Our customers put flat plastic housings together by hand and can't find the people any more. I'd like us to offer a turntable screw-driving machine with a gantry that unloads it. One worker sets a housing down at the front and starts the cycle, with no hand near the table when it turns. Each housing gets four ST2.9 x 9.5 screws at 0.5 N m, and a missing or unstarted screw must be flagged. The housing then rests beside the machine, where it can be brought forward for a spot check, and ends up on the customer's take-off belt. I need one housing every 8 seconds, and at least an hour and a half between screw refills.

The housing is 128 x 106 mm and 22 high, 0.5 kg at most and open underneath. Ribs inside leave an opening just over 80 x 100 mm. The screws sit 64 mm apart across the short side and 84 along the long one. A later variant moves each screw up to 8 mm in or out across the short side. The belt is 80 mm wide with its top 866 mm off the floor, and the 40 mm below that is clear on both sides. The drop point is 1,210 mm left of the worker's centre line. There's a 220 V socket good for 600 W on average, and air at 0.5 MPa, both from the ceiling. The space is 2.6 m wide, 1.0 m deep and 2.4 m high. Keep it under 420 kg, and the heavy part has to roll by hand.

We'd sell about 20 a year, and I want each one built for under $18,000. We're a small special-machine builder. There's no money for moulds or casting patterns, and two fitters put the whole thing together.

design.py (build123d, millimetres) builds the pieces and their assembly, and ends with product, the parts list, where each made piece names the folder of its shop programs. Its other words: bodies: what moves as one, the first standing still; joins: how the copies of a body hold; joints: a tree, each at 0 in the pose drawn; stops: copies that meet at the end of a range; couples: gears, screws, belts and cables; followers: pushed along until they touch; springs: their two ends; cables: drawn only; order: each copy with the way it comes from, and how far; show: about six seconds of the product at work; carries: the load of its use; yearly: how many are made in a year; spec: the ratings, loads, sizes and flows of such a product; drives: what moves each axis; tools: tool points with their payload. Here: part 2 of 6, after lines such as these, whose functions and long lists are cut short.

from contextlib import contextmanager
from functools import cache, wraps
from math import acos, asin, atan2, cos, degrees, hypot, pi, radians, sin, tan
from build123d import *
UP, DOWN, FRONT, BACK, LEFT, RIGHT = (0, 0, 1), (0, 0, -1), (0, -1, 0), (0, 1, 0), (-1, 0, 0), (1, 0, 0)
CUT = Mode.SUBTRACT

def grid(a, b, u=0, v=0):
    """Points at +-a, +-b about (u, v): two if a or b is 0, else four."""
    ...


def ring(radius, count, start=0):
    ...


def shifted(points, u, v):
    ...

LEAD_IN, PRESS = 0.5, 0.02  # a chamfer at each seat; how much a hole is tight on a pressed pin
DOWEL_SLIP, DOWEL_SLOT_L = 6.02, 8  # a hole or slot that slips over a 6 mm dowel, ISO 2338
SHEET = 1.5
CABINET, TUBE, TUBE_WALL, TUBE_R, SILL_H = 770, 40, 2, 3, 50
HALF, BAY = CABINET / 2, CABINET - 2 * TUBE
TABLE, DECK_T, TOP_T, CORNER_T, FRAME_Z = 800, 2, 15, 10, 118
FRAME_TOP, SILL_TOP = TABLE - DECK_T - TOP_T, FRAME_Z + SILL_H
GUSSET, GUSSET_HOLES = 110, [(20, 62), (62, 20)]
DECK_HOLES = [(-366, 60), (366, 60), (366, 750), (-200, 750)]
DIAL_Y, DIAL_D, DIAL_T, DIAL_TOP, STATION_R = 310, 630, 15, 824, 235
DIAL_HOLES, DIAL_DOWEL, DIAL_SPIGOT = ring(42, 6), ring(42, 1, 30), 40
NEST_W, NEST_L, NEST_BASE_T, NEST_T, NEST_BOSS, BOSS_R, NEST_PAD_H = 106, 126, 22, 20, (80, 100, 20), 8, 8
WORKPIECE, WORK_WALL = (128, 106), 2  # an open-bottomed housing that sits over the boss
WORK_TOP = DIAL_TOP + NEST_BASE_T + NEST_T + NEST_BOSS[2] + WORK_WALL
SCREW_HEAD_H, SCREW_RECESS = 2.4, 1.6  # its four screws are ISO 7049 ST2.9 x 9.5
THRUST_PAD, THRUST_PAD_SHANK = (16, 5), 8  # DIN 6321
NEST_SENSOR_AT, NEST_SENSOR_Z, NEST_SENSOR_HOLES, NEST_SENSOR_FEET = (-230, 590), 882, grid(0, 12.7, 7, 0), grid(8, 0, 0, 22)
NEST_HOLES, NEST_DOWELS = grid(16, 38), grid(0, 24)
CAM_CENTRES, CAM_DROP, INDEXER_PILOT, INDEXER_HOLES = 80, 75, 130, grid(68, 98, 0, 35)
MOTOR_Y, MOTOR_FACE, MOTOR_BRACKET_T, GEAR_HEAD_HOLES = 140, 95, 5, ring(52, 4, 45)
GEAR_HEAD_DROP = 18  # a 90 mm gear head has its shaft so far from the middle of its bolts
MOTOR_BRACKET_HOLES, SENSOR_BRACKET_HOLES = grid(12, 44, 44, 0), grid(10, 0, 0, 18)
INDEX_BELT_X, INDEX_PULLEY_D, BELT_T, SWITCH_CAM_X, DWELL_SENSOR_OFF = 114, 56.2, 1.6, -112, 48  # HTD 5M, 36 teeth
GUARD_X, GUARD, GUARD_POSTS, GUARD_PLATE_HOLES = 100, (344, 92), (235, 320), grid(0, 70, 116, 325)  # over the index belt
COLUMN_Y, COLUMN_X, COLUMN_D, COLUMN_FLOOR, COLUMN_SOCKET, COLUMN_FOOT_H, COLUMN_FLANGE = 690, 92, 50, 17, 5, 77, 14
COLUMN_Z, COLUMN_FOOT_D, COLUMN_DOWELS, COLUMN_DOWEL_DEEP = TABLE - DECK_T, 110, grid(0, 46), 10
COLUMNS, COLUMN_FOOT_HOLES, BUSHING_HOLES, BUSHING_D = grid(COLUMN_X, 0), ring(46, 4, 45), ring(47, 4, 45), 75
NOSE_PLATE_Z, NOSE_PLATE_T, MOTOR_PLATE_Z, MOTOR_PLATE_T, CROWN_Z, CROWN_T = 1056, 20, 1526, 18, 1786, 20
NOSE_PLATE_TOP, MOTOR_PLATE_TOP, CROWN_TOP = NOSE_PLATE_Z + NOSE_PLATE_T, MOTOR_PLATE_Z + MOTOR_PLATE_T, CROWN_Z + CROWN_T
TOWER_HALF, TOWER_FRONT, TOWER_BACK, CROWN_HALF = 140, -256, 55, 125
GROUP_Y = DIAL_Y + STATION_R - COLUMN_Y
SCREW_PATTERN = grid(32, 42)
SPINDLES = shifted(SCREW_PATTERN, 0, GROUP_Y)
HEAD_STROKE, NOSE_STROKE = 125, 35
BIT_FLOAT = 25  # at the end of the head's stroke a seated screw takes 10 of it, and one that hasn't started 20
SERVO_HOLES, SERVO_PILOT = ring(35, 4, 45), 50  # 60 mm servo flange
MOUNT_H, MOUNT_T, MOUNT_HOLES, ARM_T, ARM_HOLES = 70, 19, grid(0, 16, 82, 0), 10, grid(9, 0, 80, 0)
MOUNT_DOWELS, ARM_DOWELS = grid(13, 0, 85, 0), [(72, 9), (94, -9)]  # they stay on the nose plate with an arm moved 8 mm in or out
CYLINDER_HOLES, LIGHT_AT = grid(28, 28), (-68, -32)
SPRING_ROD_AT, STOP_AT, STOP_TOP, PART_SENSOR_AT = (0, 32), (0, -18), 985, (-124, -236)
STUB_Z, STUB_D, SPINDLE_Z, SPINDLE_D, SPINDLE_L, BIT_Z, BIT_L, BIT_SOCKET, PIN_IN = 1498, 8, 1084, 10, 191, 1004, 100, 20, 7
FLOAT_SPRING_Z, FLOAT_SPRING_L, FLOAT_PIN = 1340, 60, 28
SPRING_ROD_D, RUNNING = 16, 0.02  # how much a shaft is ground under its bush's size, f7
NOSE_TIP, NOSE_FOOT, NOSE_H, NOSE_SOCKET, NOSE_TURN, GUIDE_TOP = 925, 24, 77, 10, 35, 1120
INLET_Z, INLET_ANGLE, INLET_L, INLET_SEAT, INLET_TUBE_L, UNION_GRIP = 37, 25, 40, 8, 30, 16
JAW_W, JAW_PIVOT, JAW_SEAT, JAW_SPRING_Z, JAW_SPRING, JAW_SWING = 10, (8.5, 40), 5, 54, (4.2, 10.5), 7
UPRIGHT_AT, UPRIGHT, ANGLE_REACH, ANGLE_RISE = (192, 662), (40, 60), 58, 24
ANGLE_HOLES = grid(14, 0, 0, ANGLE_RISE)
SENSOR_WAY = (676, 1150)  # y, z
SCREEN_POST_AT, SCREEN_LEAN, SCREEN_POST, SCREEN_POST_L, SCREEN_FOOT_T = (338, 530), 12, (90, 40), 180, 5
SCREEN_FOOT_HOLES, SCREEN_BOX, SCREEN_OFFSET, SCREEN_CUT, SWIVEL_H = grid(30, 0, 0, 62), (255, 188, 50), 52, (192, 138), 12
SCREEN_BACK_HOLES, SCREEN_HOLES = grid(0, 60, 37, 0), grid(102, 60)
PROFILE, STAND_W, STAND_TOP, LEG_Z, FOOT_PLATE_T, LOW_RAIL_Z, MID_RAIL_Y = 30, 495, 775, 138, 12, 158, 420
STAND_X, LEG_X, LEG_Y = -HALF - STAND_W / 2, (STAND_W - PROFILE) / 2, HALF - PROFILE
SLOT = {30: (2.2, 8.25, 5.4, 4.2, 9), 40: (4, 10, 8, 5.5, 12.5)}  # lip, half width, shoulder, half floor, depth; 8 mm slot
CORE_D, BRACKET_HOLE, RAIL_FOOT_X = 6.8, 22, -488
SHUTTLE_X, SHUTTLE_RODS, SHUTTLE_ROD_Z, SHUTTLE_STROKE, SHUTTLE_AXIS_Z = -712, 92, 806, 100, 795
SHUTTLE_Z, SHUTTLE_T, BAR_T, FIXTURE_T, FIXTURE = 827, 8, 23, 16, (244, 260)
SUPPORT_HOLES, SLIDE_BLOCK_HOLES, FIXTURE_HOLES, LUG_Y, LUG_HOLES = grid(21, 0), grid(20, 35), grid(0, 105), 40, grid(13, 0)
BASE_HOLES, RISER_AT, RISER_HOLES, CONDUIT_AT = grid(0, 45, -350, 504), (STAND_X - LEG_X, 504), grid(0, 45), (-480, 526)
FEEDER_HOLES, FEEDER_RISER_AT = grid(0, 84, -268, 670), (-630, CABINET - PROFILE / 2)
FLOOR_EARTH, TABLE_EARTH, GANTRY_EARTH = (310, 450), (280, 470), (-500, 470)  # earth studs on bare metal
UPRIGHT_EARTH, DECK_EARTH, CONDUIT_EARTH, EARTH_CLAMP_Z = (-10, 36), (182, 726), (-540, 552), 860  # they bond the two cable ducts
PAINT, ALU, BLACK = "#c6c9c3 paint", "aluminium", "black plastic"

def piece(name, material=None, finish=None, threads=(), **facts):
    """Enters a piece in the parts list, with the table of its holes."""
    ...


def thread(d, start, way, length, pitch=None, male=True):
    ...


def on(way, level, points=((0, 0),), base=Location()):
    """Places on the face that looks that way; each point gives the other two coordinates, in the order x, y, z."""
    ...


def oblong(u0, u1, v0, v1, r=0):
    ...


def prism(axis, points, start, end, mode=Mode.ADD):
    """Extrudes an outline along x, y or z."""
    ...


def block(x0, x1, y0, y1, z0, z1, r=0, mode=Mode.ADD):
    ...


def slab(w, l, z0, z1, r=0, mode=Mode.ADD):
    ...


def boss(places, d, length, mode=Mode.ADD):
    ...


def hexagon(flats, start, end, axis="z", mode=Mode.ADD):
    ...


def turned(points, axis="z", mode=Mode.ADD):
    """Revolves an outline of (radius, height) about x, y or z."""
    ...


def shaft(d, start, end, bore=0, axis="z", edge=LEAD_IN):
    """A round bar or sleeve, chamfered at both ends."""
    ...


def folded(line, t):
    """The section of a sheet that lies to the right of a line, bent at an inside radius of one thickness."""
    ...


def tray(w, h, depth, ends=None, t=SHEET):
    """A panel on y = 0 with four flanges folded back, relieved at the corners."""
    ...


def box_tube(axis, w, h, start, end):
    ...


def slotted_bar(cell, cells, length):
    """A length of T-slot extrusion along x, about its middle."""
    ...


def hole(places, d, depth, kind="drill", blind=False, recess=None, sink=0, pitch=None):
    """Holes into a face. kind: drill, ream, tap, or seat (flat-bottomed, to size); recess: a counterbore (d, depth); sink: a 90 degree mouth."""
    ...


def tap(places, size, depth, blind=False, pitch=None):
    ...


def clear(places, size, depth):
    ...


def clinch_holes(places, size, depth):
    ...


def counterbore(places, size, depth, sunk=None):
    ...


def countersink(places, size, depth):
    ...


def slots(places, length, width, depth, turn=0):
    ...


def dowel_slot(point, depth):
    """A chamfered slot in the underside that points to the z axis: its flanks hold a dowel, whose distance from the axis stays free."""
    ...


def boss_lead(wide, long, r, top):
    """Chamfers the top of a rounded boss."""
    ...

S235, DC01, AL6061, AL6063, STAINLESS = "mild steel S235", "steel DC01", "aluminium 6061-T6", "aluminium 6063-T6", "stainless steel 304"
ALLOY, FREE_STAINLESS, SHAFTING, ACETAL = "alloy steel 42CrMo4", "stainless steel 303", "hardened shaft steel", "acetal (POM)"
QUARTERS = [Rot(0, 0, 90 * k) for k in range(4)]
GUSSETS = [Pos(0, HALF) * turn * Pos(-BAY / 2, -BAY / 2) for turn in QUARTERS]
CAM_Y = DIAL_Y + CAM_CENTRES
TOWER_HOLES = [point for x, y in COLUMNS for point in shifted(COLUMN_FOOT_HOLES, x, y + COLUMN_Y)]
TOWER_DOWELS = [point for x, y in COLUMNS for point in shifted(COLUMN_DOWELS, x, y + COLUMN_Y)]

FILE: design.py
STOP_POST_AT, ROLLER_AT, FEEDER_WAY_AT = (STOP_AT[0], COLUMN_Y + STOP_AT[1]), (0, DIAL_Y + STATION_R), (-215, 680)
TABLE_TAPS = {8: BASE_HOLES + [STOP_POST_AT], 6: shifted(SCREEN_FOOT_HOLES, *SCREEN_POST_AT) + FEEDER_HOLES + [DECK_EARTH],
              5: grid(0, 14, UPRIGHT_AT[0] + UPRIGHT[0] / 2 + ANGLE_REACH, UPRIGHT_AT[1]), 4: shifted(NEST_SENSOR_FEET, *NEST_SENSOR_AT)}
SCREEN_WAY_AT = (SCREEN_POST_AT[0] - 18, SCREEN_POST_AT[1])


def table_sheet(t):
    """The outline and the cable ways that the top plate and the deck share."""
    block(-HALF, HALF, 0, CABINET, 0, t, TUBE_R)
    x, y = UPRIGHT_AT
    block(x - 18, x + 18, y - 28, y + 28, 0, t, 4, CUT)
    boss(on(UP, 0, [SCREEN_WAY_AT, FEEDER_WAY_AT]), 30, t, CUT)


@piece("Top plate", S235, PAINT)
def make_top_plate():  # ground flat, and bare where the columns and the indexer sit
    with BuildPart() as p:
        table_sheet(TOP_T)
        boss(on(UP, 0, [(0, DIAL_Y)]), INDEXER_PILOT + 0.5, TOP_T, CUT)
        countersink([at for g in GUSSETS for at in on(UP, TOP_T, GUSSET_HOLES, g)] + on(UP, TOP_T, shifted(INDEXER_HOLES, 0, DIAL_Y)), 10, TOP_T)
        for size, points in TABLE_TAPS.items():
            tap(on(UP, TOP_T, points), size, TOP_T)
        tap(on(UP, TOP_T, TOWER_HOLES + shifted(MOTOR_BRACKET_HOLES, MOTOR_FACE, MOTOR_Y)), 8, TOP_T)
        hole(on(UP, TOP_T, TOWER_DOWELS), 6 - PRESS, TOP_T, "ream")
        tap(on(UP, TOP_T, DECK_HOLES + shifted(SENSOR_BRACKET_HOLES, SWITCH_CAM_X, CAM_Y + DWELL_SENSOR_OFF)), 5, TOP_T)
        tap(on(UP, TOP_T, [TABLE_EARTH]), 6, TOP_T)
        tap(on(UP, TOP_T, GUARD_PLATE_HOLES), 5, TOP_T)
        tap(on(UP, TOP_T, [ROLLER_AT]), 20, TOP_T, pitch=1.5)
    return p.part


@piece("Deck", STAINLESS, "stainless steel")
def make_deck():
    with BuildPart() as p:
        table_sheet(DECK_T)
        hole(on(UP, DECK_T, [(0, DIAL_Y)]), 116, DECK_T)
        hole(on(UP, DECK_T, shifted(COLUMNS, 0, COLUMN_Y)), COLUMN_FOOT_D + 2, DECK_T)
        hole(on(UP, DECK_T, [ROLLER_AT] + shifted(INDEXER_HOLES, 0, DIAL_Y)), 24, DECK_T)  # the indexer's screws come out through the deck
        for size, points in [*TABLE_TAPS.items(), (5, DECK_HOLES)]:
            clear(on(UP, DECK_T, points), size, DECK_T)
    return p.part


def push_in_grommet(d, long, wall):
    r = d / 2
    with BuildPart() as p:
        turned([(r - wall, -2), (r + 2, -2), (r + 2, 0), (r + 0.2, 0), (r + 0.2, long), (r - wall, long)])
    return p.part


@piece("Cable bush", "rubber", "black rubber", bought="push-in cable grommet for a 30 mm hole", grams=3)
def make_cable_bush():
    return push_in_grommet(30, TOP_T + DECK_T, 2)


@piece("Conduit bush", "rubber", "black rubber", bought="push-in cable grommet for a 28 mm bore", grams=2)
def make_conduit_bush():
    return push_in_grommet(28, 10, 1.5)


@piece("Sensor bush", "rubber", "black rubber", bought="push-in cable grommet for a 20 mm hole", grams=1)
def make_sensor_bush():
    return push_in_grommet(20, 3, 2)


@piece("Cable liner", "rubber", "black rubber", bought="push-in cable grommet for a 36 x 56 hole", grams=6)
def make_cable_liner():
    with BuildPart() as p:
        slab(39.6, 59.6, -2, 0, 6)
        slab(36.4, 56.4, 0, TOP_T + DECK_T, 4)
        slab(32, 52, -2, TOP_T + DECK_T, 2.5, CUT)
    return p.part


INDEXER = "globoidal cam indexer gearbox, 80 mm centres, 4 stops, 270 degree index"


@piece("Indexer housing", "cast iron", "#55606a paint", bought=INDEXER, grams=15500)
def make_indexer_housing():
    with BuildPart() as p:
        block(-85, 85, -80, 150, -150, 0, 10)
        shaft(INDEXER_PILOT, -2, 12, edge=1)
        block(-69, 69, -66, 136, -132, -24, 16, CUT)
        boss(on(UP, -24), 110, 28, CUT)
        boss(on(UP, 4), 70.4, 8, CUT)
        boss(on(UP, -146), 68, 14, CUT)
        boss(on(RIGHT, -85, [(CAM_CENTRES, -CAM_DROP)]), 52, 170, CUT)
        boss(on(BACK, 150, [(0, -90)]), 22, 5)  # oil sight glass
        tap(on(UP, 0, INDEXER_HOLES), 10, 17, blind=True)
    return p.part


@piece("Indexer turret", "steel", "steel", bought=INDEXER, grams=4700)
def make_indexer_turret():
    face, spigot = DIAL_TOP - DIAL_T - FRAME_TOP, DIAL_SPIGOT / 2 - 0.015
    with BuildPart() as p:
        turned([(0, -145), (19.97, -145), (19.97, -132), (25, -132), (25, -90), (42, -90), (42, -60), (39, -60), (39, -16), (34.97, -16), (34.97, 13),
                (55, 13), (55, face), (spigot, face), (spigot, face + 13), (spigot - 1, face + 14), (0, face + 14)])
        boss([Rot(0, 0, 22.5 + 45 * k) * on(RIGHT, 40, [(0, -CAM_DROP)])[0] for k in range(8)], 16, 14)  # cam followers
        tap(on(UP, face, DIAL_HOLES), 8, 12)
        hole(on(UP, face, DIAL_DOWEL), 6 - PRESS, 10, "seat")
    return p.part


@piece("Indexer cam", "steel", "steel", bought=INDEXER, grams=2300)
def make_indexer_cam():
    half = [(0, 136), (9, 136), (9.99, 135), (9.99, 97), (12.47, 97), (12.47, 69), (17, 69), (17, 42), (22, 42), (22, 32), (35, 32)]
    with BuildPart() as p:
        turned([*half, (30, 23), (26.2, 12), (25, 0), (26.2, -12), (30, -23), *[(r, -x) for r, x in half[::-1]]], "x")
        block(104, 132, -3, 3, 7, 12.5, 2.9)  # key DIN 6885 6 x 6
    return p.part


@piece("Indexer output bearing", "steel", "steel", bought=INDEXER, grams=800)
def make_indexer_output_bearing():
    with BuildPart() as p:
        shaft(110, -16, 4, 70)
    return p.part


@piece("Indexer tail bearing", "steel", "steel", bought=INDEXER, grams=250)
def make_indexer_tail_bearing():
    with BuildPart() as p:
        shaft(68, -146, -132, 40)
    return p.part


@piece("Indexer input bearing", "steel", "steel", bought=INDEXER, grams=160)
def make_indexer_input_bearing():
    with BuildPart() as p:
        shaft(52, 69, 85, 25, "x")
    return p.part


@piece("Indexer seal cover", "cast iron", "#55606a paint", bought=INDEXER, grams=330)
def make_indexer_seal_cover():
    with BuildPart() as p:
        shaft(84, 85, 93, 25.2, "x", 1)
        boss(on(RIGHT, 93, ring(34, 4, 45)), 10, 4)
    return p.part


GEAR_MOTOR = "brake gear motor, 90 mm frame, 220 V 120 W, 25:1, 54 rpm, 17 N m"


@piece("Gear motor", "aluminium", "#8d9296 paint", bought=GEAR_MOTOR, grams=5400)
def make_gear_motor():
    with BuildPart() as p:
        prism("x", oblong(-45, 45, -45, 45, 6), -78, 0)
        turned([(0, -78), (44, -78), (44, -190), (46, -190), (46, -245, 8), (0, -245)], "x")
        block(-160, -105, 40, 70, -25, 25, 3)
        boss(on(RIGHT, 0, [(0, GEAR_HEAD_DROP)]), 34, 4)
        boss(on(RIGHT, -30, [(0, GEAR_HEAD_DROP)]), 15.1, 34, CUT)
        tap(on(RIGHT, 0, GEAR_HEAD_HOLES), 6, 14)
    return p.part


@piece("Gear motor shaft", "steel", "steel", bought=GEAR_MOTOR, grams=100)
def make_gear_motor_shaft():
    with BuildPart() as p:
        shaft(14.98, -30, 41, axis="x")
        block(10, 37, -2.5, 2.5, 5, 9.5, 2.4)  # key DIN 6885 5 x 5
    return p.part


@piece("Motor bracket", S235, "blackened steel")
def make_motor_bracket():
    middle = -CAM_DROP - GEAR_HEAD_DROP
    with BuildPart() as p:
        prism("y", folded([(0, middle - 52), (0, 0), (72, 0)], MOTOR_BRACKET_T), -62, 62)
        slots(on(UP, 0, MOTOR_BRACKET_HOLES), 17, 9, MOTOR_BRACKET_T, 90)  # they tension the belt
        hole(on(LEFT, 0, [(0, -CAM_DROP)]), 34.5, MOTOR_BRACKET_T)
        clear(on(LEFT, 0, shifted(GEAR_HEAD_HOLES, 0, middle)), 6, MOTOR_BRACKET_T)
    return p.part


def index_pulley(bore, key):
    r = INDEX_PULLEY_D / 2
    with BuildPart() as p:
        turned([(bore / 2, -12), (r + 3, -12), (r + 3, -10.5), (r, -10.5), (r, 10.5), (r + 3, 10.5), (r + 3, 12), (20, 12), (20, 22), (bore / 2, 22)], "x")
        block(-12, 22, -key / 2, key / 2, 0, bore / 2 + key / 2 - 0.2, mode=CUT)
        tap(on(DOWN, -20, [(17, 0)]), 5, 21 - bore / 2)
    return p.part


@piece("Motor pulley", "aluminium", ALU, bought="timing pulley HTD 5M, 36 teeth, bore 15 with keyway", grams=170)
def make_motor_pulley():
    return index_pulley(15, 5)


@piece("Cam pulley", "aluminium", ALU, bought="timing pulley HTD 5M, 36 teeth, bore 20 with keyway", grams=160)
def make_cam_pulley():
    return index_pulley(20, 6)


def belt_loop(plane, centres, d, wide):
    """A belt's back, lying on the pulleys' tips."""
    with BuildPart() as p:
        with BuildSketch(plane):
            SlotCenterToCenter(centres, d + 2 * BELT_T)
            SlotCenterToCenter(centres, d, mode=CUT)
        extrude(amount=wide / 2, both=True)
    return p.part


@piece("Index belt", "rubber CR", "black rubber", bought="timing belt HTD 680-5M-20", grams=55)
def make_index_belt():
    return belt_loop(Plane.YZ, CAM_Y - MOTOR_Y, INDEX_PULLEY_D, 20)


GUARD_Y = (MOTOR_Y + CAM_Y) / 2


@piece("Guard plate", DC01, "zinc steel")
def make_guard_plate():
    with BuildPart() as p:
        prism("y", folded([(GUARD_X - 2, -CAM_DROP - 52), (GUARD_X - 2, 0), (GUARD_X + 28, 0)], 2), MOTOR_Y + 68, GUARD_Y + GUARD[0] / 2)
        clear(on(UP, 0, GUARD_PLATE_HOLES) + on(RIGHT, GUARD_X, [(y, -CAM_DROP) for y in GUARD_POSTS]), 5, 2)
        hole(on(RIGHT, GUARD_X, [(CAM_Y, -CAM_DROP)]), 30, 2)
    return p.part


@piece("Belt guard", DC01, "yellow paint")
def make_belt_guard():
    with BuildPart() as p:
        tray(*GUARD, STANDOFF_L + SHEET - 1)
        clear(on(FRONT, 0, [(y - GUARD_Y, 0) for y in GUARD_POSTS]), 5, SHEET)
    return p.part


@piece("Switch cam", S235, "blackened steel")
def make_switch_cam():
    with BuildPart() as p:
        prism("x", [(-20, -20, 16), (12, -20, 12), (30, -8, 4), (30, 8, 4), (12, 20, 12), (-20, 20, 16)], -6, 6)
        hole(on(RIGHT, 6), 20, 12, "seat")
        tap(on(FRONT, -20), 5, 11)
    return p.part


@piece("Sensor bracket", DC01, "zinc steel")
def make_sensor_bracket():
    with BuildPart() as p:
        prism("x", folded([(0, -CAM_DROP - 16), (0, 0), (30, 0)], 2), -19, 19)
        clear(on(UP, 0, SENSOR_BRACKET_HOLES), 5, 2)
        hole(on(FRONT, 0, [(0, -CAM_DROP)]), 12.5, 2)
    return p.part


@piece("Dwell sensor", "brass", "nickel", [thread(12, (0, 0, 0), UP, 40, 1)], bought="inductive proximity sensor M12, 24 V", grams=30)
def make_dwell_sensor():
    with BuildPart() as p:
        shaft(12, 0, 40)
    return p.part


@piece("Support roller", "steel", "steel", [thread(20, (0, 0, -6), DOWN, 34, 1.5)], bought="ball roller with threaded body M20 x 1.5, 600 N", grams=80)
def make_support_roller():
    with BuildPart() as p:
        shaft(20, -40, -4)
        with Locations((0, 0, -7)):
            Sphere(7)
    return p.part


@piece("Thrust pad", "tool steel", "steel", bought="seating pin DIN 6321 A 16 x 5, hardened and ground", grams=11)
def make_thrust_pad():  # one under each station comes to rest on the support roller
    across, high = THRUST_PAD
    with BuildPart() as p:
        shaft(across, -high, 0)
        shaft(THRUST_PAD_SHANK, -1, THRUST_PAD_SHANK)
    return p.part


STATIONS = [turn * Pos(0, STATION_R) for turn in QUARTERS]


@piece("Dial", AL6061, "#5f84d6 anodised")
def make_dial():
    with BuildPart() as p:
        boss(on(UP, 0), DIAL_D, DIAL_T)
        hole(on(UP, DIAL_T), DIAL_SPIGOT, DIAL_T, "seat")
        countersink(on(UP, DIAL_T, DIAL_HOLES), 8, DIAL_T)
        dowel_slot(DIAL_DOWEL[0], DIAL_T)  # the spigot centres the dial, and the dowel only clocks it
        hole([at for s in STATIONS for at in on(UP, DIAL_T, NEST_DOWELS, s)], 6 - PRESS, DIAL_T, "ream")
        tap([at for s in STATIONS for at in on(UP, DIAL_T, NEST_HOLES, s)], 5, DIAL_T)
        hole(on(DOWN, 0, ring(STATION_R, len(STATIONS))), THRUST_PAD_SHANK - PRESS, DIAL_T, "ream")
    return p.part


@piece("Nest base", ACETAL, "#e4e6f2 plastic")
def make_nest_base():
    with BuildPart() as p:
        slab(NEST_W, NEST_L, 0, NEST_BASE_T, 3)
        clear(on(UP, NEST_BASE_T, NEST_HOLES), 5, NEST_BASE_T)
        hole(on(UP, NEST_BASE_T, NEST_DOWELS), 6.05, NEST_BASE_T, "ream")
    return p.part


NEST_SLOT = (40, 5, 5, 6)  # long, wide, deep, height
NEST_FACE = NEST_T + NEST_BOSS[2] - NEST_PAD_H


@piece("Nest", ACETAL, "#eeeef4 plastic")
def make_nest():
    wide, long, high = NEST_BOSS
    with BuildPart() as p:
        slab(NEST_W, NEST_L, 0, NEST_T, 3)
        slab(wide, long, NEST_T, NEST_FACE, BOSS_R)
        boss_lead(wide, long, BOSS_R, NEST_FACE)
        slab(52, 56, NEST_FACE, NEST_T + high, 12)
        slots(on(FRONT, -NEST_L / 2, [(0, NEST_SLOT[3])]) + on(RIGHT, NEST_W / 2, [(0, NEST_SLOT[3])]), *NEST_SLOT[:3])
        counterbore(on(UP, NEST_FACE, NEST_HOLES), 5, NEST_FACE, 14)
        hole(on(UP, NEST_FACE, SCREW_PATTERN), 8, 20, blind=True)  # room under the screw bosses
        hole(on(DOWN, 0, NEST_DOWELS), 6.05, 14, "ream", blind=True)
    return p.part


@piece("Nest sensor", "PBT-GF30", "#5a141c plastic", bought="photoelectric sensor with background suppression, 200 mm, 24 V", grams=20)
def make_nest_sensor():  # its beam passes over the bare boss at the driving station, and meets the wall of a housing
    with BuildPart() as p:
        prism("y", oblong(-10, 10, -15.5, 15.5, 1.5), -5.5, 5.5)
        boss(on(RIGHT, 10, grid(0, 4)), 7, 0.5)
        tap(on(BACK, 5.5, NEST_SENSOR_HOLES), 3, 11)
    return p.part


@piece("Nest sensor bracket", DC01, "zinc steel")
def make_nest_sensor_bracket():
    foot = TABLE - NEST_SENSOR_Z
    with BuildPart() as p:
        prism("x", folded([(30, foot), (5.5, foot), (5.5, 19)], 2), -15, 15)
        clear(on(FRONT, 5.5, NEST_SENSOR_HOLES), 3, 2)
        clear(on(DOWN, foot, NEST_SENSOR_FEET), 4, 2)
    return p.part


# ---------------------------------------------------------------- driving tower

COLUMN_L = CROWN_Z + COLUMN_SOCKET - COLUMN_Z - COLUMN_FLOOR
SPRING_ROD_L = MOTOR_PLATE_Z - NOSE_PLATE_Z
SPINDLE_PLACES = [Pos(x, y) * Rot(0, 0, 0 if x > 0 else 180) for x, y in SPINDLES]
INLET = Pos(0, 0, INLET_Z) * Rot(0, -INLET_ANGLE, 0) * Pos(0, 0, INLET_L)
GUIDE_Z, ARM_TOP = NOSE_TIP + NOSE_H - NOSE_SOCKET, NOSE_PLATE_TOP + ARM_T
CROWN_ANGLE_HOLES = grid(0, 14, UPRIGHT_AT[0] - UPRIGHT[0] / 2 - ANGLE_REACH, UPRIGHT_AT[1] - COLUMN_Y)
DEPTH_SENSOR_HOLES, BEARING_W, KEEPER_AT = grid(4, 0, 30, 0), 5, (11, 0)


@piece("Column", SHAFTING, "chrome")
def make_column():
    with BuildPart() as p:
        shaft(COLUMN_D, 0, COLUMN_L, edge=1)
        tap(on(UP, COLUMN_L) + on(DOWN, 0), 12, 24, blind=True)
    return p.part


@piece("Column foot", AL6061, ALU)
def make_column_foot():
    front, rear = COLUMN_DOWELS
    with BuildPart() as p:
        turned([(0, 0), (COLUMN_FOOT_D / 2, 0), (COLUMN_FOOT_D / 2, COLUMN_FLANGE), (36, COLUMN_FLANGE), (36, COLUMN_FOOT_H - 1), (35, COLUMN_FOOT_H), (0, COLUMN_FOOT_H)])
        hole(on(UP, COLUMN_FOOT_H), COLUMN_D + 0.04, COLUMN_FOOT_H - COLUMN_FLOOR, "seat")
        countersink(on(DOWN, 0), 12, COLUMN_FLOOR)
        clear(on(DOWN, 0, COLUMN_FOOT_HOLES), 8, COLUMN_FLANGE)
        hole(on(DOWN, 0, [front]), DOWEL_SLIP, COLUMN_DOWEL_DEEP, "ream", blind=True)
        dowel_slot(rear, COLUMN_DOWEL_DEEP)  # the front dowel places the foot, and the rear one only clocks it
    return p.part


def bushing_seats(top):
    hole(on(UP, top, COLUMNS), BUSHING_D + 0.04, top, "seat")
    tap(on(UP, top, [point for at in COLUMNS for point in shifted(BUSHING_HOLES, *at)]), 8, top)


@piece("Crown plate", AL6061, ALU)
def make_crown_plate():
    with BuildPart() as p:
        slab(2 * CROWN_HALF, 2 * TOWER_BACK, 0, CROWN_T, 3)
        hole(on(DOWN, 0, COLUMNS), COLUMN_D + 0.04, COLUMN_SOCKET, "seat")
        hole(on(DOWN, 0), 40.1, CROWN_T, "seat")
        clear(on(DOWN, 0, COLUMNS), 12, CROWN_T)
        counterbore(on(DOWN, 0, CYLINDER_HOLES), 8, CROWN_T)
        tap(on(DOWN, 0, [LIGHT_AT]), 16, CROWN_T, pitch=1.5)
        tap(on(DOWN, 0, CROWN_ANGLE_HOLES), 5, CROWN_T)
    return p.part


@piece("Motor plate", AL6061, ALU)
def make_motor_plate():
    top = MOTOR_PLATE_T
    with BuildPart() as p:
        block(-TOWER_HALF, TOWER_HALF, TOWER_FRONT, TOWER_BACK, 0, top, 3)
        bushing_seats(top)
        hole(on(DOWN, 0, SPINDLES), 15.99, 3 * BEARING_W, "seat")  # N7 for 688 bearings
        hole(on(DOWN, 0, SPINDLES), 13.5, top)
        tap([at for s in SPINDLE_PLACES for at in on(DOWN, 0, [KEEPER_AT], s)], 4, 10, blind=True)
        tap([at for s in SPINDLE_PLACES for at in on(UP, top, MOUNT_HOLES, s)], 6, top)
        hole([at for s in SPINDLE_PLACES for at in on(UP, top, MOUNT_DOWELS, s)], 6 - PRESS, top, "ream")
        tap(on(UP, top), 18, top, pitch=1.5)
        counterbore(on(UP, top, [SPRING_ROD_AT]), 8, top)
    return p.part


@piece("Nose plate", AL6061, ALU)
def make_nose_plate():
    top = NOSE_PLATE_T
    with BuildPart() as p:
        block(-TOWER_HALF, TOWER_HALF, TOWER_FRONT, TOWER_BACK, 0, top, 3)
        block(-90, 90, GROUP_Y - 86, GROUP_Y + 70, 0, top, 12, CUT)
        bushing_seats(top)
        tap([at for s in SPINDLE_PLACES for at in on(UP, top, ARM_HOLES, s)], 6, top)
        hole([at for s in SPINDLE_PLACES for at in on(UP, top, ARM_DOWELS, s)], 4 - PRESS, top, "ream")
        hole(on(UP, top, [SPRING_ROD_AT]), 18, top, "seat")  # H7 for an ISO 3547 bush
        tap(on(UP, top, [STOP_AT]), 14, top, pitch=1.5)
        tap(on(UP, top, [PART_SENSOR_AT]), 18, top, pitch=1)
    return p.part


@piece("Ball bushing", "steel", "steel", bought="square-flanged linear ball bearing with wipers LMEK50UU, 50 x 75 x 100", grams=1650)
def make_ball_bushing():
    with BuildPart() as p:
        shaft(BUSHING_D, -87, 13, edge=1)
        slab(88, 88, 0, 13, 12)
        boss(on(UP, -87), COLUMN_D + 0.04, 100, CUT)
        counterbore(on(UP, 13, BUSHING_HOLES), 8, 13, 8)
    return p.part


@piece("Rod bush", "bronze", "bronze", bought="wrapped plain bush 16 x 18 x 20", grams=8)
def make_rod_bush():
    with BuildPart() as p:
        shaft(18.04, 0, NOSE_PLATE_T, 16.02, edge=0.3)
    return p.part


@piece("Spring rod", SHAFTING, "chrome")
def make_spring_rod():
    with BuildPart() as p:
        shaft(SPRING_ROD_D - RUNNING, 0, SPRING_ROD_L)
        tap(on(UP, SPRING_ROD_L) + on(DOWN, 0), 8, 18, blind=True)
    return p.part


@piece("Rod cap", FREE_STAINLESS, "stainless steel")
def make_rod_cap():  # the nose plate hangs on it
    with BuildPart() as p:
        shaft(28, -6, 0)
        clear(on(UP, 0), 8, 6)
    return p.part


def coil(outer, wire, length):
    with BuildPart() as p:
        turned(oblong(outer / 2 - wire, outer / 2, 0, length))
    return p.part


RETURN_COIL, FLOAT_COIL, JAW_COIL = (23, 2.5, MOTOR_PLATE_Z - NOSE_PLATE_TOP), (14, 1.4, FLOAT_SPRING_L), (3.6, 0.4, JAW_SPRING[1] - JAW_SPRING[0])


@piece("Return spring", "spring steel", "steel")
def make_return_spring():
    return coil(*RETURN_COIL)


@piece("Bit spring", "spring steel", "steel")
def make_bit_spring():
    return coil(*FLOAT_COIL)


@piece("Jaw spring", "spring steel", "steel")
def make_jaw_spring():
    return coil(*JAW_COIL)


@piece("Stop post", FREE_STAINLESS, "stainless steel")
def make_stop_post():  # it leaves a finger more than 25 mm (ISO 13854) to the dial and to the spring rod
    with BuildPart() as p:
        shaft(18, 0, STOP_TOP - TABLE)
        tap(on(DOWN, 0), 8, 18, blind=True)
    return p.part


@piece("Shock absorber", "steel", "blackened steel", [thread(14, (0, 0, 4), UP, 76, 1.5)], bought="shock absorber with stop collar M14 x 1.5", grams=70)
def make_shock_absorber():
    with BuildPart() as p:
        shaft(14, 4, 80)
        shaft(11, 0, 6)
    return p.part


@piece("Part sensor", "PBT-GF30", "#f0a838 plastic", [thread(18, (0, 0, 0), DOWN, 22, 1)], bought="diffuse photoelectric sensor M18, 24 V", grams=40)
def make_part_sensor():  # it counts the housings that pass from the driving station to the gantry
    with BuildPart() as p:
        turned([(0, -22), (9, -22), (9, 0), (17, 0), (17, 30, 9), (0, 30)])
    return p.part


HEAD_CYLINDER = "air cylinder 63 x 125, long rod M18 x 1.5, with pilot check valve and two reed switches"


@piece("Head cylinder barrel", "aluminium", ALU, bought=HEAD_CYLINDER, grams=700)
def make_head_cylinder_barrel():
    with BuildPart() as p:
        boss(on(UP, 28), 70, 149)
        boss(on(UP, 28, CYLINDER_HOLES), 19, 149)
        for z in (34, 150):
            block(-3, 3, 33, 40, z, z + 22)  # reed switches
        boss(on(UP, 28), 63, 149, CUT)
        tap(on(UP, 177, CYLINDER_HOLES) + on(DOWN, 28, CYLINDER_HOLES), 8, 20)
    return p.part

@piece("Head cylinder nose", "aluminium", "#4a4a4e paint", bought=HEAD_CYLINDER, grams=380)
def make_head_cylinder_nose():
    with BuildPart() as p:
        slab(76, 76, 0, 28, 8)
        shaft(40, -18, 2)
        boss(on(RIGHT, 38, [(0, 16)]), 12, 9)
        boss(on(UP, 8, [(47, 0)]), 15, 30)  # speed control elbow
        boss(on(UP, -18), 20.06, 46, CUT)
        clear(on(DOWN, 0, CYLINDER_HOLES), 8, 28)
    return p.part


@piece("Head cylinder cap", "aluminium", "#4a4a4e paint", bought=HEAD_CYLINDER, grams=340)
def make_head_cylinder_cap():
    with BuildPart() as p:
        slab(76, 76, 177, 205, 8)
        boss(on(RIGHT, 38, [(0, 194)]), 15, 12)
        counterbore(on(UP, 205, CYLINDER_HOLES), 8, 28, 9)
    return p.part


ROD_END = MOTOR_PLATE_TOP + 36 - CROWN_TOP


@piece("Head cylinder rod", "steel", "chrome", [thread(18, (0, 0, ROD_END), UP, 24, 1.5)], bought=HEAD_CYLINDER, grams=1100)
def make_head_cylinder_rod():
    piston = 28 + HEAD_STROKE
    with BuildPart() as p:
        turned([(0, ROD_END), (9, ROD_END), (9, ROD_END + 24), (10, ROD_END + 24), (10, piston), (31.45, piston), (31.45, 177), (0, 177)])
    return p.part


@piece("Floating joint", "steel", "blackened steel", [thread(18, (0, 0, 0), DOWN, 17, 1.5)], bought="floating rod joint M18 x 1.5", grams=420)
def make_floating_joint():
    with BuildPart() as p:
        shaft(18, -17, 2)
        shaft(42, 0, 32, edge=2)
        hexagon(27, 32, 60)
        tap(on(UP, 60), 18, 26, pitch=1.5)
    return p.part


STACK_LIGHT, LENS_Z, LENS_H = "three-tier LED stack light with buzzer, 24 V 4 W", 142, 46


@piece("Stack light base", "ABS", "#dcdedc plastic", [thread(16, (0, 0, 0), DOWN, 18, 1.5)], bought=STACK_LIGHT, grams=190)
def make_stack_light_base():
    with BuildPart() as p:
        turned([(0, -18), (8, -18), (8, 0), (20, 0), (20, 8), (12, 12), (12, 62), (19, 70), (19, 83), (28, 83, 3), (28, LENS_Z), (0, LENS_Z)])
    return p.part


def lens(tier):
    with BuildPart() as p:
        shaft(56, LENS_Z + LENS_H * tier, LENS_Z + LENS_H * (tier + 1), edge=1.5)
    return p.part


@piece("Green lens", "PC", "#45b838 plastic", bought=STACK_LIGHT, grams=40)
def make_green_lens():
    return lens(0)


@piece("Amber lens", "PC", "#ffe2a8 plastic", bought=STACK_LIGHT, grams=40)
def make_amber_lens():
    return lens(1)


@piece("Red lens", "PC", "#e02840 plastic", bought=STACK_LIGHT, grams=40)
def make_red_lens():
    return lens(2)


@piece("Stack light cap", "ABS", "#dcdedc plastic", bought=STACK_LIGHT, grams=12)
def make_stack_light_cap():
    with BuildPart() as p:
        shaft(56, LENS_Z + 3 * LENS_H, LENS_Z + 3 * LENS_H + 6, edge=1.5)
    return p.part


@piece("Motor mount", AL6061, ALU)
def make_motor_mount():
    under = MOUNT_H - MOUNT_T
    with BuildPart() as p:
        prism("y", [(-31, MOUNT_H), (-31, under), (38, under), (38, 0), (106, 0), (106, MOUNT_T), (54, MOUNT_T), (54, MOUNT_H)], -32, 32)
        clear(on(DOWN, 0, MOUNT_HOLES), 6, MOUNT_T)
        hole(on(DOWN, 0, MOUNT_DOWELS), 6.02, 12, "ream", blind=True)
        hole(on(UP, MOUNT_H), SERVO_PILOT + 0.04, MOUNT_T, "seat")
        tap(on(UP, MOUNT_H, SERVO_HOLES), 5, MOUNT_T)
    return p.part


def servo_case(length):
    """A 60 mm servo on z = 0: flange, a waisted case that clears its screws, encoder cap and two sockets."""
    side = [(30, -19.5), (30, 19.5), (19.5, 19.5, 4)]
    with BuildPart() as p:
        slab(60, 60, 0, 8, 3)
        prism("z", [(*tuple((turn * Pos(u, v)).position)[:2], *r) for turn in QUARTERS for u, v, *r in side], 8, length)
        for z in (length - 32, length - 108):
            turned(oblong(33, 40, z, z + 1), mode=CUT)  # seams of the end shields
        boss(on(UP, length, grid(0, 10, 14, 0)), 12, 5)
        shaft(SERVO_PILOT, -3, 1)
        boss(on(UP, -3), 14.06, 43, CUT)
        clear(on(UP, 8, SERVO_HOLES), 5, 8)
    return p.part


def servo_shaft(out):
    with BuildPart() as p:
        shaft(14, -out, 40)
        block(6.5, 8, -5, 5, -out, -6, mode=CUT)
    return p.part


SERVO = "AC servo motor with encoder, 60 mm, 220 V 200 W, 0.64 N m, 3000 rpm"


@piece("Spindle servo", "aluminium", "#1d2024 paint", bought=SERVO, grams=1000)
def make_spindle_servo():
    return servo_case(127)


@piece("Spindle servo shaft", "steel", "steel", bought=SERVO, grams=85)
def make_spindle_servo_shaft():
    return servo_shaft(30)


@piece("Coupling", "aluminium", ALU, bought="clamp coupling 30 x 40, bores 14 and 8, 4 N m", grams=60)
def make_coupling():
    with BuildPart() as p:
        shaft(30, 0, 40, 8)
        boss(on(UP, 24), 14, 16, CUT)
        for z in (14, 19.5, 25):
            turned(oblong(11, 16, z, z + 1), mode=CUT)
    return p.part


@piece("Bearing inner ring", bought="BEARING 688")
def make_bearing_inner_ring():
    with BuildPart() as p:
        turned(oblong(4, 5.3, 0, BEARING_W))
    return p.part


@piece("Bearing outer ring", bought="BEARING 688")
def make_bearing_outer_ring():
    with BuildPart() as p:
        shaft(16, 0, BEARING_W, 10.8, edge=0.3)
    return p.part


@piece("Bearing spacer", FREE_STAINLESS, "stainless steel")
def make_bearing_spacer():
    with BuildPart() as p:
        shaft(10.4, 0, BEARING_W, edge=0.2)
        hole(on(UP, BEARING_W), STUB_D + 0.1, BEARING_W)
    return p.part


@piece("Outer bearing spacer", FREE_STAINLESS, "stainless steel")
def make_outer_bearing_spacer():  # it carries the press from outer ring to outer ring
    with BuildPart() as p:
        shaft(15.9, 0, BEARING_W, edge=0.2)
        hole(on(UP, BEARING_W), 13.5, BEARING_W)
    return p.part


@piece("E-clip", bought="DIN6799 6")
def make_e_clip():
    with BuildPart() as p:
        turned(oblong(3, 6, 0, 0.7))
        block(0, 7, -2.6, 2.6, 0, 0.7, mode=CUT)
    return p.part


STUB_SHOULDER, STUB_GROOVE, STUB_L = MOTOR_PLATE_Z - STUB_Z, (MOTOR_PLATE_Z - STUB_Z + 3 * BEARING_W + 0.1, 0.75, 6), 76  # groove: from, wide, across


@piece("Drive stub", ALLOY, "blackened steel")
def make_drive_stub():
    z, wide, root = STUB_GROOVE
    with BuildPart() as p:
        shaft(9.98, 0, STUB_SHOULDER, edge=0.3)
        shaft(STUB_D, STUB_SHOULDER - 1, STUB_L)
        turned(oblong(root / 2, 5, z, z + wide), mode=CUT)  # DIN 6799
        hole(on(FRONT, -5, [(0, PIN_IN)]), 3 - PRESS, 10, "ream")
    return p.part


JOINTED_SHAFT = "telescopic splined shaft with two universal joints, bores 10, 25 mm slide, 5 N m"


def universal_joint(z, way):
    """Two hubs and a cross, from the open end at z."""
    turned([(5, z), (10, z), (10, z + 16 * way), (6, z + 18 * way), (6, z + 26 * way), (10, z + 28 * way), (10, z + 40 * way), (0, z + 40 * way),
            (0, z + 14 * way), (5, z + 14 * way)])
    boss(on(RIGHT, -10, [(0, z + 22 * way)]) + on(BACK, -10, [(0, z + 22 * way)]), 7, 20)


@piece("Jointed shaft sleeve", "steel", "steel", bought=JOINTED_SHAFT, grams=110)
def make_jointed_shaft_sleeve():
    end = FLOAT_SPRING_Z + FLOAT_SPRING_L - STUB_Z
    with BuildPart() as p:
        universal_joint(2 * PIN_IN, -1)
        hole(on(FRONT, -10, [(0, PIN_IN)]), 3, 20)
        shaft(17, end, -24)
        hexagon(8.06, end, end + FLOAT_PIN + 7 + BIT_FLOAT, mode=CUT)
        hole(on(FRONT, -8.5, [(0, end + FLOAT_PIN)]), 3, 17)
    return p.part


@piece("Jointed shaft spline", "steel", "steel", bought=JOINTED_SHAFT, grams=150)
def make_jointed_shaft_spline():
    seat = FLOAT_SPRING_Z - SPINDLE_Z - SPINDLE_L
    pin = seat + FLOAT_SPRING_L + FLOAT_PIN
    with BuildPart() as p:
        universal_joint(-2 * PIN_IN, 1)
        tap(on(RIGHT, 10, [(0, -PIN_IN)]), 5, 6)
        shaft(10, 24, seat)
        shaft(16, seat - 4, seat)
        shaft(11, seat - 1, seat + 10)
        hexagon(8, seat, pin + 6)
        slots(on(FRONT, -5, [(0, pin - BIT_FLOAT / 2)]), BIT_FLOAT + 3.04, 3.04, 10, 90)
    return p.part


DEPTH_FLAG = (127, 6, 8)  # the groove that the depth sensor reads: from, wide, across
SPINDLE_FLAT = (6, 4)  # long, and how far from the axis
BIT_HOME = WORK_TOP + SCREW_HEAD_H - SCREW_RECESS  # the bit's tip in a seated screw
DEPTH_SENSOR_H = SPINDLE_Z + DEPTH_FLAG[0] + DEPTH_FLAG[1] / 2 - (BIT_Z - BIT_HOME - NOSE_STROKE) - ARM_TOP  # there the groove faces the sensor
DEPTH_BRACKET_X, DEPTH_SETTING, SENSOR_GAP, BARREL_L = 14, 8, 0.4, 25  # the sensor is set up or down for other work


@piece("Spindle", ALLOY, "steel")
def make_spindle():
    """To change a bit, with the head up: slacken the hub's set screw, push the jointed shaft up and aside, and draw the spindle out upward."""
    (z, wide, root), (long, flat) = DEPTH_FLAG, SPINDLE_FLAT
    with BuildPart() as p:
        shaft(SPINDLE_D - RUNNING, 0, SPINDLE_L)
        turned(oblong(root / 2, 6, z, z + wide), mode=CUT)
        block(flat, SPINDLE_D, -SPINDLE_D, SPINDLE_D, SPINDLE_L - PIN_IN - long / 2, SPINDLE_L - PIN_IN + long / 2, mode=CUT)
        hole(on(DOWN, 0), 4.02, BIT_SOCKET, "ream", blind=True)
        tap(on(RIGHT, 5, [(0, BIT_SOCKET / 2)]), 3, 4)
    return p.part


@piece("Bit", "tool steel", "steel", bought="screwdriver bit PH1, 4 mm round shank with flat, 100 long", grams=10)
def make_bit():
    with BuildPart() as p:
        turned([(0, 0), (0.5, 0), (2, 3.5), (2, BIT_L - 0.8), (1.6, BIT_L), (0, BIT_L)])
        with Locations(*[(x, y, 0) for x, y in grid(2, 2)]):
            Box(3, 3, 8, mode=CUT)
        block(1.5, 3, -2, 2, BIT_L - 15, BIT_L - 5, mode=CUT)
    return p.part


@piece("Nose arm", S235, "nickel")
def make_nose_arm():
    with BuildPart() as p:
        prism("z", [(-14, -14, 10), (106, -14, 2), (106, 14, 2), (-14, 14, 10)], 0, ARM_T)
        slots(on(UP, ARM_T, [(79, 0)]), 46, 7, ARM_T)
        hole(on(UP, ARM_T, ARM_DOWELS), 4.02, ARM_T, "ream")  # they fix the nose over its screw
        hole(on(UP, ARM_T), 16, ARM_T, "ream")
        tap(on(UP, ARM_T, DEPTH_SENSOR_HOLES), 3, ARM_T)
        tap(on(FRONT, -14, [(0, ARM_T / 2)]), 5, 7)
    return p.part


@piece("Guide tube", FREE_STAINLESS, "stainless steel")
def make_guide_tube():
    top, neck = GUIDE_TOP - GUIDE_Z, ARM_TOP - GUIDE_Z
    with BuildPart() as p:
        turned([(0, 0), (7.5, 0), (7.98, LEAD_IN), (7.98, neck), (10, neck), (10, top - LEAD_IN), (9.5, top), (0, top)])
        hole(on(UP, top), 12, 26, "ream", blind=True)  # H7 for an ISO 3547 bush
        hole(on(DOWN, 0), 11, top - 24)
    return p.part


@piece("Spindle bush", "bronze", "bronze", bought="wrapped plain bush 10 x 12 x 25", grams=6)
def make_spindle_bush():
    with BuildPart() as p:
        shaft(12.04, -25, 0, 10.02, edge=0.3)
    return p.part


BARREL_THREAD = [thread(5, (0, 0, 0), UP, BARREL_L, 0.5)]


def barrel_sensor():
    with BuildPart() as p:
        shaft(5, 0, BARREL_L, edge=0.3)
    return p.part


@piece("Depth sensor", "stainless steel", "stainless steel", BARREL_THREAD, bought="inductive proximity sensor M5 x 0.5, 0.8 mm, 24 V", grams=5)
def make_depth_sensor():
    return barrel_sensor()


@piece("Depth sensor bracket", DC01, "blackened steel")
def make_depth_sensor_bracket():
    with BuildPart() as p:
        prism("y", folded([(39, 0), (DEPTH_BRACKET_X, 0), (DEPTH_BRACKET_X, 62)], 2), -7, 7)
        slots(on(LEFT, DEPTH_BRACKET_X, [(0, DEPTH_SENSOR_H)]), 2 * DEPTH_SETTING + 5.2, 5.2, 2, 90)
        clear(on(DOWN, 0, DEPTH_SENSOR_HOLES), 3, 2)
    return p.part


@piece("Nose body", ALLOY, "nickel")
def make_nose_body():
    lean, mouth = radians(INLET_ANGLE), INLET.position
    wing = [(mouth.X + (NOSE_H - mouth.Z) / tan(lean), NOSE_H), (mouth.X - 7 * cos(lean), mouth.Z - 7 * sin(lean))]
    with BuildPart() as p:
        prism("y", [(-8, NOSE_FOOT), (8, NOSE_FOOT), (13, 34), (13, NOSE_H), *wing], -12, 12)
        for start, end in ((JAW_SEAT, 12), (-12, -JAW_SEAT)):
            prism("y", oblong(-JAW_W / 2 - 0.1, JAW_W / 2 + 0.1, 10, 62, 3.5), start, end, CUT)
        hole(on(UP, NOSE_H), 16, NOSE_SOCKET, "seat")
        hole(on(UP, NOSE_H), 6.2, NOSE_H - NOSE_FOOT)
        hole([INLET], 8, INLET_SEAT, "ream", blind=True)
        hole([INLET], 6.2, INLET_L, blind=True)
        hole(on(BACK, JAW_SEAT, [(0, JAW_SPRING_Z)]) + on(FRONT, -JAW_SEAT, [(0, JAW_SPRING_Z)]), 4.5, JAW_SEAT - JAW_SPRING[0], "seat")
        hole(on(RIGHT, 13, grid(JAW_PIVOT[0], 0, 0, JAW_PIVOT[1])), 3 - PRESS, 28, "ream")
        tap(on(RIGHT, 13, [(0, NOSE_H - NOSE_SOCKET / 2)]), 4, 6)
    return p.part


JAW_FACE, JAW_SHOULDER, JAW_CHANNEL, JAW_POCKET = 0.1, 21.8, 3, (6, 7)  # pocket for the screw's head: across, height; the point stands 4 out
JAW_RAMP_ANGLE, JAW_RAMP_L = 20, 10  # the head spreads the jaws on a ramp, clear of their edges
JAW_RAMP = Pos(0, JAW_FACE, JAW_POCKET[1]) * Rot(180 - JAW_RAMP_ANGLE, 0, 0)


@piece("Nose jaw", "tool steel O1", "steel")
def make_nose_jaw():
    with BuildPart() as p:
        prism("x", [(JAW_FACE, 0), (4, 0), (12, 34), (12, 58), (9.5, 58), (9.5, 48, 2.5), (5.5, 44), (5.5, 34, 2.5), (JAW_SEAT, 30),
                    (JAW_SEAT, JAW_SHOULDER, 2.1), (JAW_FACE, JAW_SHOULDER)], -JAW_W / 2, JAW_W / 2)
        boss(on(UP, 0, [(0, JAW_FACE)]), JAW_CHANNEL, JAW_SHOULDER, CUT)
        boss(on(UP, JAW_POCKET[1], [(0, JAW_FACE)]), JAW_POCKET[0], JAW_SHOULDER - JAW_POCKET[1] + 1, CUT)
        with BuildSketch(Plane.XY.offset(JAW_POCKET[1])), Locations((0, JAW_FACE)):
            Circle(JAW_POCKET[0] / 2)
            Rectangle(JAW_W, JAW_W, align=(Align.CENTER, Align.MAX), mode=CUT)
        revolve(axis=Axis(JAW_RAMP.position, LEFT), revolution_arc=JAW_RAMP_ANGLE, mode=CUT)
        boss([JAW_RAMP], JAW_POCKET[0], JAW_RAMP_L, CUT)
        hole(on(RIGHT, JAW_W / 2, [JAW_PIVOT]), 3.15, JAW_W)
        hole(on(FRONT, 9.5, [(0, JAW_SPRING_Z)]), 4.5, JAW_SPRING[1] - 9.5, "seat")
    return p.part


@piece("Inlet tube", STAINLESS, "stainless steel")
def make_inlet_tube():
    with BuildPart() as p:
        shaft(8.04, 0, INLET_TUBE_L, edge=0.3)
        hole(on(UP, INLET_TUBE_L), 6.2, INLET_TUBE_L)
    return p.part


@piece("Hose union", "PBT-GF30", "#d9dad6 plastic", bought="push-in straight union for 8 mm tube, full bore", grams=7)
def make_hose_union():
    with BuildPart() as p:
        shaft(14, -UNION_GRIP, UNION_GRIP, 8, edge=1)
    return p.part


@piece("Cable upright", AL6063, ALU)
def make_cable_upright():
    top = CROWN_TOP - TABLE
    with BuildPart() as p:
        box_tube("z", *UPRIGHT, 0, top)
        clear(on(RIGHT, UPRIGHT[0] / 2, ANGLE_HOLES) + on(LEFT, -UPRIGHT[0] / 2, [(y, top + 2 - z) for y, z in ANGLE_HOLES]), 4, TUBE_WALL)
        hole(on(LEFT, -UPRIGHT[0] / 2, [(SENSOR_WAY[0] - UPRIGHT_AT[1], SENSOR_WAY[1] - TABLE)]), 20, TUBE_WALL)
        clear(on(BACK, UPRIGHT[1] / 2, [UPRIGHT_EARTH]), 6, TUBE_WALL)
    return p.part


@piece("Upright angle", DC01, "zinc steel")
def make_upright_angle():
    with BuildPart() as p:
        prism("y", folded([(ANGLE_REACH + 9, 0), (0, 0), (0, ANGLE_RISE + 9)], 2), -23, 23)
        clear(on(DOWN, 0, grid(0, 14, ANGLE_REACH, 0)), 5, 2)
        clear(on(LEFT, 0, ANGLE_HOLES), 4, 2)
    return p.part


# ---------------------------------------------------------------- screen

@piece("Screen foot", S235, PAINT)
def make_screen_foot():
    with BuildPart() as p:
        block(-47, 47, -26, 76, 0, SCREEN_FOOT_T, 3)
        hole(on(UP, SCREEN_FOOT_T, [(SCREEN_WAY_AT[0] - SCREEN_POST_AT[0], 0)]), 34, SCREEN_FOOT_T)
        clear(on(UP, SCREEN_FOOT_T, SCREEN_FOOT_HOLES), 6, SCREEN_FOOT_T)
    return p.part


@piece("Screen post", S235, PAINT)
def make_screen_post():
    with BuildPart() as p:
        box_tube("z", *SCREEN_POST, -10, SCREEN_POST_L)
        split(bisect_by=Plane.XY.rotated((SCREEN_LEAN, 0, 0)))
    return p.part


@piece("Screen post cap", S235, PAINT)
def make_screen_post_cap():
    with BuildPart() as p:
        slab(*SCREEN_POST, 0, SCREEN_FOOT_T, TUBE_R)
        tap(on(UP, SCREEN_FOOT_T), 20, SCREEN_FOOT_T, pitch=1.5)
    return p.part


@piece("Screen swivel", "brass", "nickel", [thread(20, (0, 0, 0), DOWN, 8, 1.5), thread(20, (0, 0, SWIVEL_H), UP, 9, 1.5)], bought="hollow hexagon nipple M20 x 1.5", grams=70)
def make_screen_swivel():
    with BuildPart() as p:
        shaft(20, -8, SWIVEL_H + 9)
        hexagon(30, 0, SWIVEL_H)
        boss(on(UP, -8), 14, SWIVEL_H + 17, CUT)
    return p.part


@piece("Screen housing", DC01, PAINT)
def make_screen_housing():
    wide, high, deep = SCREEN_BOX
    with BuildPart() as p:
        tray(wide, high, deep)
        prism("y", oblong(-SCREEN_CUT[0] / 2, SCREEN_CUT[0] / 2, -SCREEN_CUT[1] / 2, SCREEN_CUT[1] / 2, 1), 0, SHEET, CUT)
        clear(on(FRONT, 0, SCREEN_HOLES), 3, SHEET)
        hole(on(DOWN, -high / 2, [(-SCREEN_OFFSET, deep / 2)]), 20.5, SHEET)
        clear(on(LEFT, -wide / 2, SCREEN_BACK_HOLES) + on(RIGHT, wide / 2, SCREEN_BACK_HOLES), 3, SHEET)
    return p.part


@piece("Screen back", DC01, PAINT)
def make_screen_back():
    a, b, deep = SCREEN_BOX[0] / 2 - SHEET, SCREEN_BOX[1] / 2 - SHEET - 0.5, SCREEN_BOX[2]
    with BuildPart() as p:
        prism("z", folded([(-a, deep - 20), (-a, deep), (a, deep), (a, deep - 20)], SHEET), -b, b)
        clinch_holes(on(LEFT, -a, SCREEN_BACK_HOLES) + on(RIGHT, a, SCREEN_BACK_HOLES), 3, SHEET)
    return p.part


TOUCH_PANEL = "7 inch touch panel, 24 V 8 W, cut-out 192 x 138"


@piece("Touch panel", "PC-ABS V0", "#464a56 plastic", bought=TOUCH_PANEL, grams=480)
def make_touch_panel():
    with BuildPart() as p:
        prism("y", oblong(-109, 109, -78, 78, 4), -7, 0)
        prism("y", oblong(-95.5, 95.5, -68.5, 68.5, 2), 0, 28)
        prism("y", oblong(-85, 85, -48, 50), -7, -5, CUT)
        tap(on(BACK, 0, SCREEN_HOLES), 3, 5.5)  # brass inserts
    return p.part


@piece("Touch glass", "glass", "#eef2ff plastic", bought=TOUCH_PANEL, grams=70)
def make_touch_glass():
    with BuildPart() as p:
        prism("y", oblong(-85, 85, -48, 50), -6.5, -5)
    return p.part


# ---------------------------------------------------------------- side stand and shuttle

LEG_L, CROSS_L = STAND_TOP - PROFILE - LEG_Z, STAND_W - 2 * PROFILE
CORE_SUNK = SLOT[PROFILE][4]


@piece("Stand leg", AL6063, ALU)
def make_stand_leg():
    with BuildPart() as p:
        cores = slotted_bar(PROFILE, 2, LEG_L)
        tap(on(RIGHT, LEG_L / 2, cores), 8, 18)
        tap(on(LEFT, -LEG_L / 2, cores), 8, 14)
        counterbore(on(BACK, PROFILE / 2, grid(0, PROFILE / 2, LOW_RAIL_Z - LEG_Z - LEG_L / 2, 0)), 8, PROFILE, CORE_SUNK)
    return p.part


@piece("Stand top rail", AL6063, ALU)
def make_stand_top_rail():
    with BuildPart() as p:
        slotted_bar(PROFILE, 1, STAND_W)
        counterbore(on(UP, PROFILE / 2, grid(LEG_X, 0)), 8, PROFILE, CORE_SUNK)
    return p.part


@piece("Stand side rail", AL6063, ALU)
def make_stand_side_rail():
    with BuildPart() as p:
        slotted_bar(PROFILE, 1, CABINET - 2 * PROFILE)
        counterbore(on(UP, PROFILE / 2, [(MID_RAIL_Y - HALF, 0)]), 8, PROFILE, CORE_SUNK)
    return p.part


@piece("Stand mid rail", AL6063, ALU)
def make_stand_mid_rail():
    with BuildPart() as p:
        cores = slotted_bar(PROFILE, 1, CROSS_L)
        tap(on(RIGHT, CROSS_L / 2, cores) + on(LEFT, -CROSS_L / 2, cores), 8, 18)
    return p.part


@piece("Stand low rail", AL6063, ALU)
def make_stand_low_rail():
    with BuildPart() as p:
        cores = slotted_bar(PROFILE, 2, CROSS_L)
        tap(on(RIGHT, CROSS_L / 2, cores) + on(LEFT, -CROSS_L / 2, cores), 8, 18)
    return p.part


@piece("Stand stretcher", AL6063, ALU)
def make_stand_stretcher():
    with BuildPart() as p:
        slotted_bar(PROFILE, 2, CABINET - 4 * PROFILE)
    return p.part


@piece("Foot plate", AL6061, ALU)
def make_foot_plate():
    with BuildPart() as p:
        slab(PROFILE, 2 * PROFILE, -FOOT_PLATE_T, 0, 2)
        tap(on(DOWN, -FOOT_PLATE_T), 12, FOOT_PLATE_T)
        counterbore(on(DOWN, -FOOT_PLATE_T, grid(0, PROFILE / 2)), 8, FOOT_PLATE_T, 8)
    return p.part


@piece("Rail foot plate", AL6061, ALU)
def make_rail_foot_plate():
    with BuildPart() as p:
        slab(PROFILE, 50, -FOOT_PLATE_T, 0, 2)
        tap(on(DOWN, -FOOT_PLATE_T), 12, FOOT_PLATE_T)
        counterbore(on(DOWN, -FOOT_PLATE_T, grid(0, PROFILE / 2)), 6, FOOT_PLATE_T)
    return p.part


@piece("Stand foot pad", "PA6", BLACK, bought="levelling foot M12, 80 mm", grams=90)
def make_stand_foot_pad():
    with BuildPart() as p:
        turned([(0, 0), (41, 0), (41, 17, 5), (20, 30, 4), (0, 30)])
    return p.part


@piece("Stand foot stem", "steel", "zinc steel", [thread(12, (0, 0, 44), UP, 98)], bought="levelling foot M12, 80 mm", grams=125)
def make_stand_foot_stem():
    with BuildPart() as p:
        shaft(12, 30, 142)
        hexagon(19, 30, 44)
    return p.part


@piece("Corner bracket", "aluminium", ALU, bought="die-cast corner bracket 40 x 40 for 30 mm profile", grams=30)
def make_corner_bracket():
    with BuildPart() as p:
        prism("x", [(0, 0), (40, 0), (40, 5), (5, 40), (0, 40)], -14, 14)
        block(-11, 11, 4, 40, 4, 40, mode=CUT)
        clear(on(UP, 4, [(0, BRACKET_HOLE)]) + on(BACK, 4, [(0, BRACKET_HOLE)]), 6, 4)
    return p.part


@piece("Shaft support", "aluminium", ALU, bought="shaft support clamp SK20", grams=70)
def make_shaft_support():
    axis = SHUTTLE_ROD_Z - STAND_TOP
    with BuildPart() as p:
        prism("y", [(-30, 0), (30, 0), (30, 10), (15, 10), (15, 51), (-15, 51), (-15, 10), (-30, 10)], -10, 10)
        boss(on(BACK, -10, [(0, axis)]), 20, 20, CUT)
        slab(1.5, 20, axis, 51, mode=CUT)
        boss(on(RIGHT, -15, [(0, 46)]), 5, 30)  # its clamp screw
        clear(on(UP, 10, SUPPORT_HOLES), 6, 10)
    return p.part


SHUTTLE_ROD_L = MID_RAIL_Y - PROFILE / 2 + 20


@piece("Shuttle rod", SHAFTING, "chrome")
def make_shuttle_rod():
    with BuildPart() as p:
        shaft(20, 0, SHUTTLE_ROD_L, edge=1)
    return p.part


@piece("Slide block", "aluminium", ALU, bought="linear ball bearing block SC20LUU", grams=480)
def make_slide_block():
    with BuildPart() as p:
        prism("y", [(-27, 21), (-27, -12), (-16, -21), (16, -21), (27, -12), (27, 21)], -48, 48)
        boss(on(BACK, -48), 20.04, 96, CUT)
        tap(on(UP, 21, SLIDE_BLOCK_HOLES), 6, 14)
    return p.part


BARS = [Pos(SHUTTLE_RODS, 0), Rot(0, 0, 180) * Pos(SHUTTLE_RODS, 0)]


@piece("Shuttle plate", AL6061, ALU)
def make_shuttle_plate():
    with BuildPart() as p:
        block(-FIXTURE[0] / 2, FIXTURE[0] / 2, -165, 98, 0, SHUTTLE_T, 3)
        clear([at for bar in BARS for at in on(UP, SHUTTLE_T, SLIDE_BLOCK_HOLES, bar)], 6, SHUTTLE_T)
        countersink(on(UP, SHUTTLE_T, shifted(LUG_HOLES, 0, LUG_Y)), 5, SHUTTLE_T)
    return p.part


@piece("Fixture bar", AL6061, ALU)
def make_fixture_bar():
    with BuildPart() as p:
        block(-28, 42, -140, 140, 0, BAR_T, 2)
        block(-40, -2, -20, 20, 0, BAR_T, 7, CUT)  # room for the inner fingers
        counterbore(on(UP, BAR_T, SLIDE_BLOCK_HOLES), 6, BAR_T)
        tap(on(UP, BAR_T, FIXTURE_HOLES), 5, 14, blind=True)
    return p.part


@piece("Fixture", "phenolic laminate", "#8e2a26 plastic")
def make_fixture():
    seat = DIAL_TOP + NEST_BASE_T + NEST_T - SHUTTLE_Z - SHUTTLE_T - BAR_T  # level with the nests, since the lifts have one stroke
    with BuildPart() as p:
        slab(*FIXTURE, 0, FIXTURE_T, 4)
        slab(WORKPIECE[0] + 4, 140, seat, FIXTURE_T, mode=CUT)
        slab(NEST_BOSS[1], NEST_BOSS[0], seat, FIXTURE_T, BOSS_R)
        boss_lead(NEST_BOSS[1], NEST_BOSS[0], BOSS_R, FIXTURE_T)
        for s in (1, -1):
            block(-66, 66, s * 52, s * 108, 0, FIXTURE_T, 6, CUT)
            block(s * 60, s * 90, -20, 20, 0, FIXTURE_T, 6, CUT)
            block(-45, 10, s * 100, s * 140, seat, FIXTURE_T, mode=CUT)
        counterbore([at for bar in BARS for at in on(UP, FIXTURE_T, FIXTURE_HOLES, bar)], 5, FIXTURE_T)
    return p.part


@piece("Shuttle lug", AL6061, ALU)
def make_shuttle_lug():
    with BuildPart() as p:
        slab(40, 14, SHUTTLE_AXIS_Z - SHUTTLE_Z - 11, 0)
        tap(on(FRONT, -7, [(0, SHUTTLE_AXIS_Z - SHUTTLE_Z)]), 8, 14)
        tap(on(UP, 0, LUG_HOLES), 5, 12, blind=True)
    return p.part
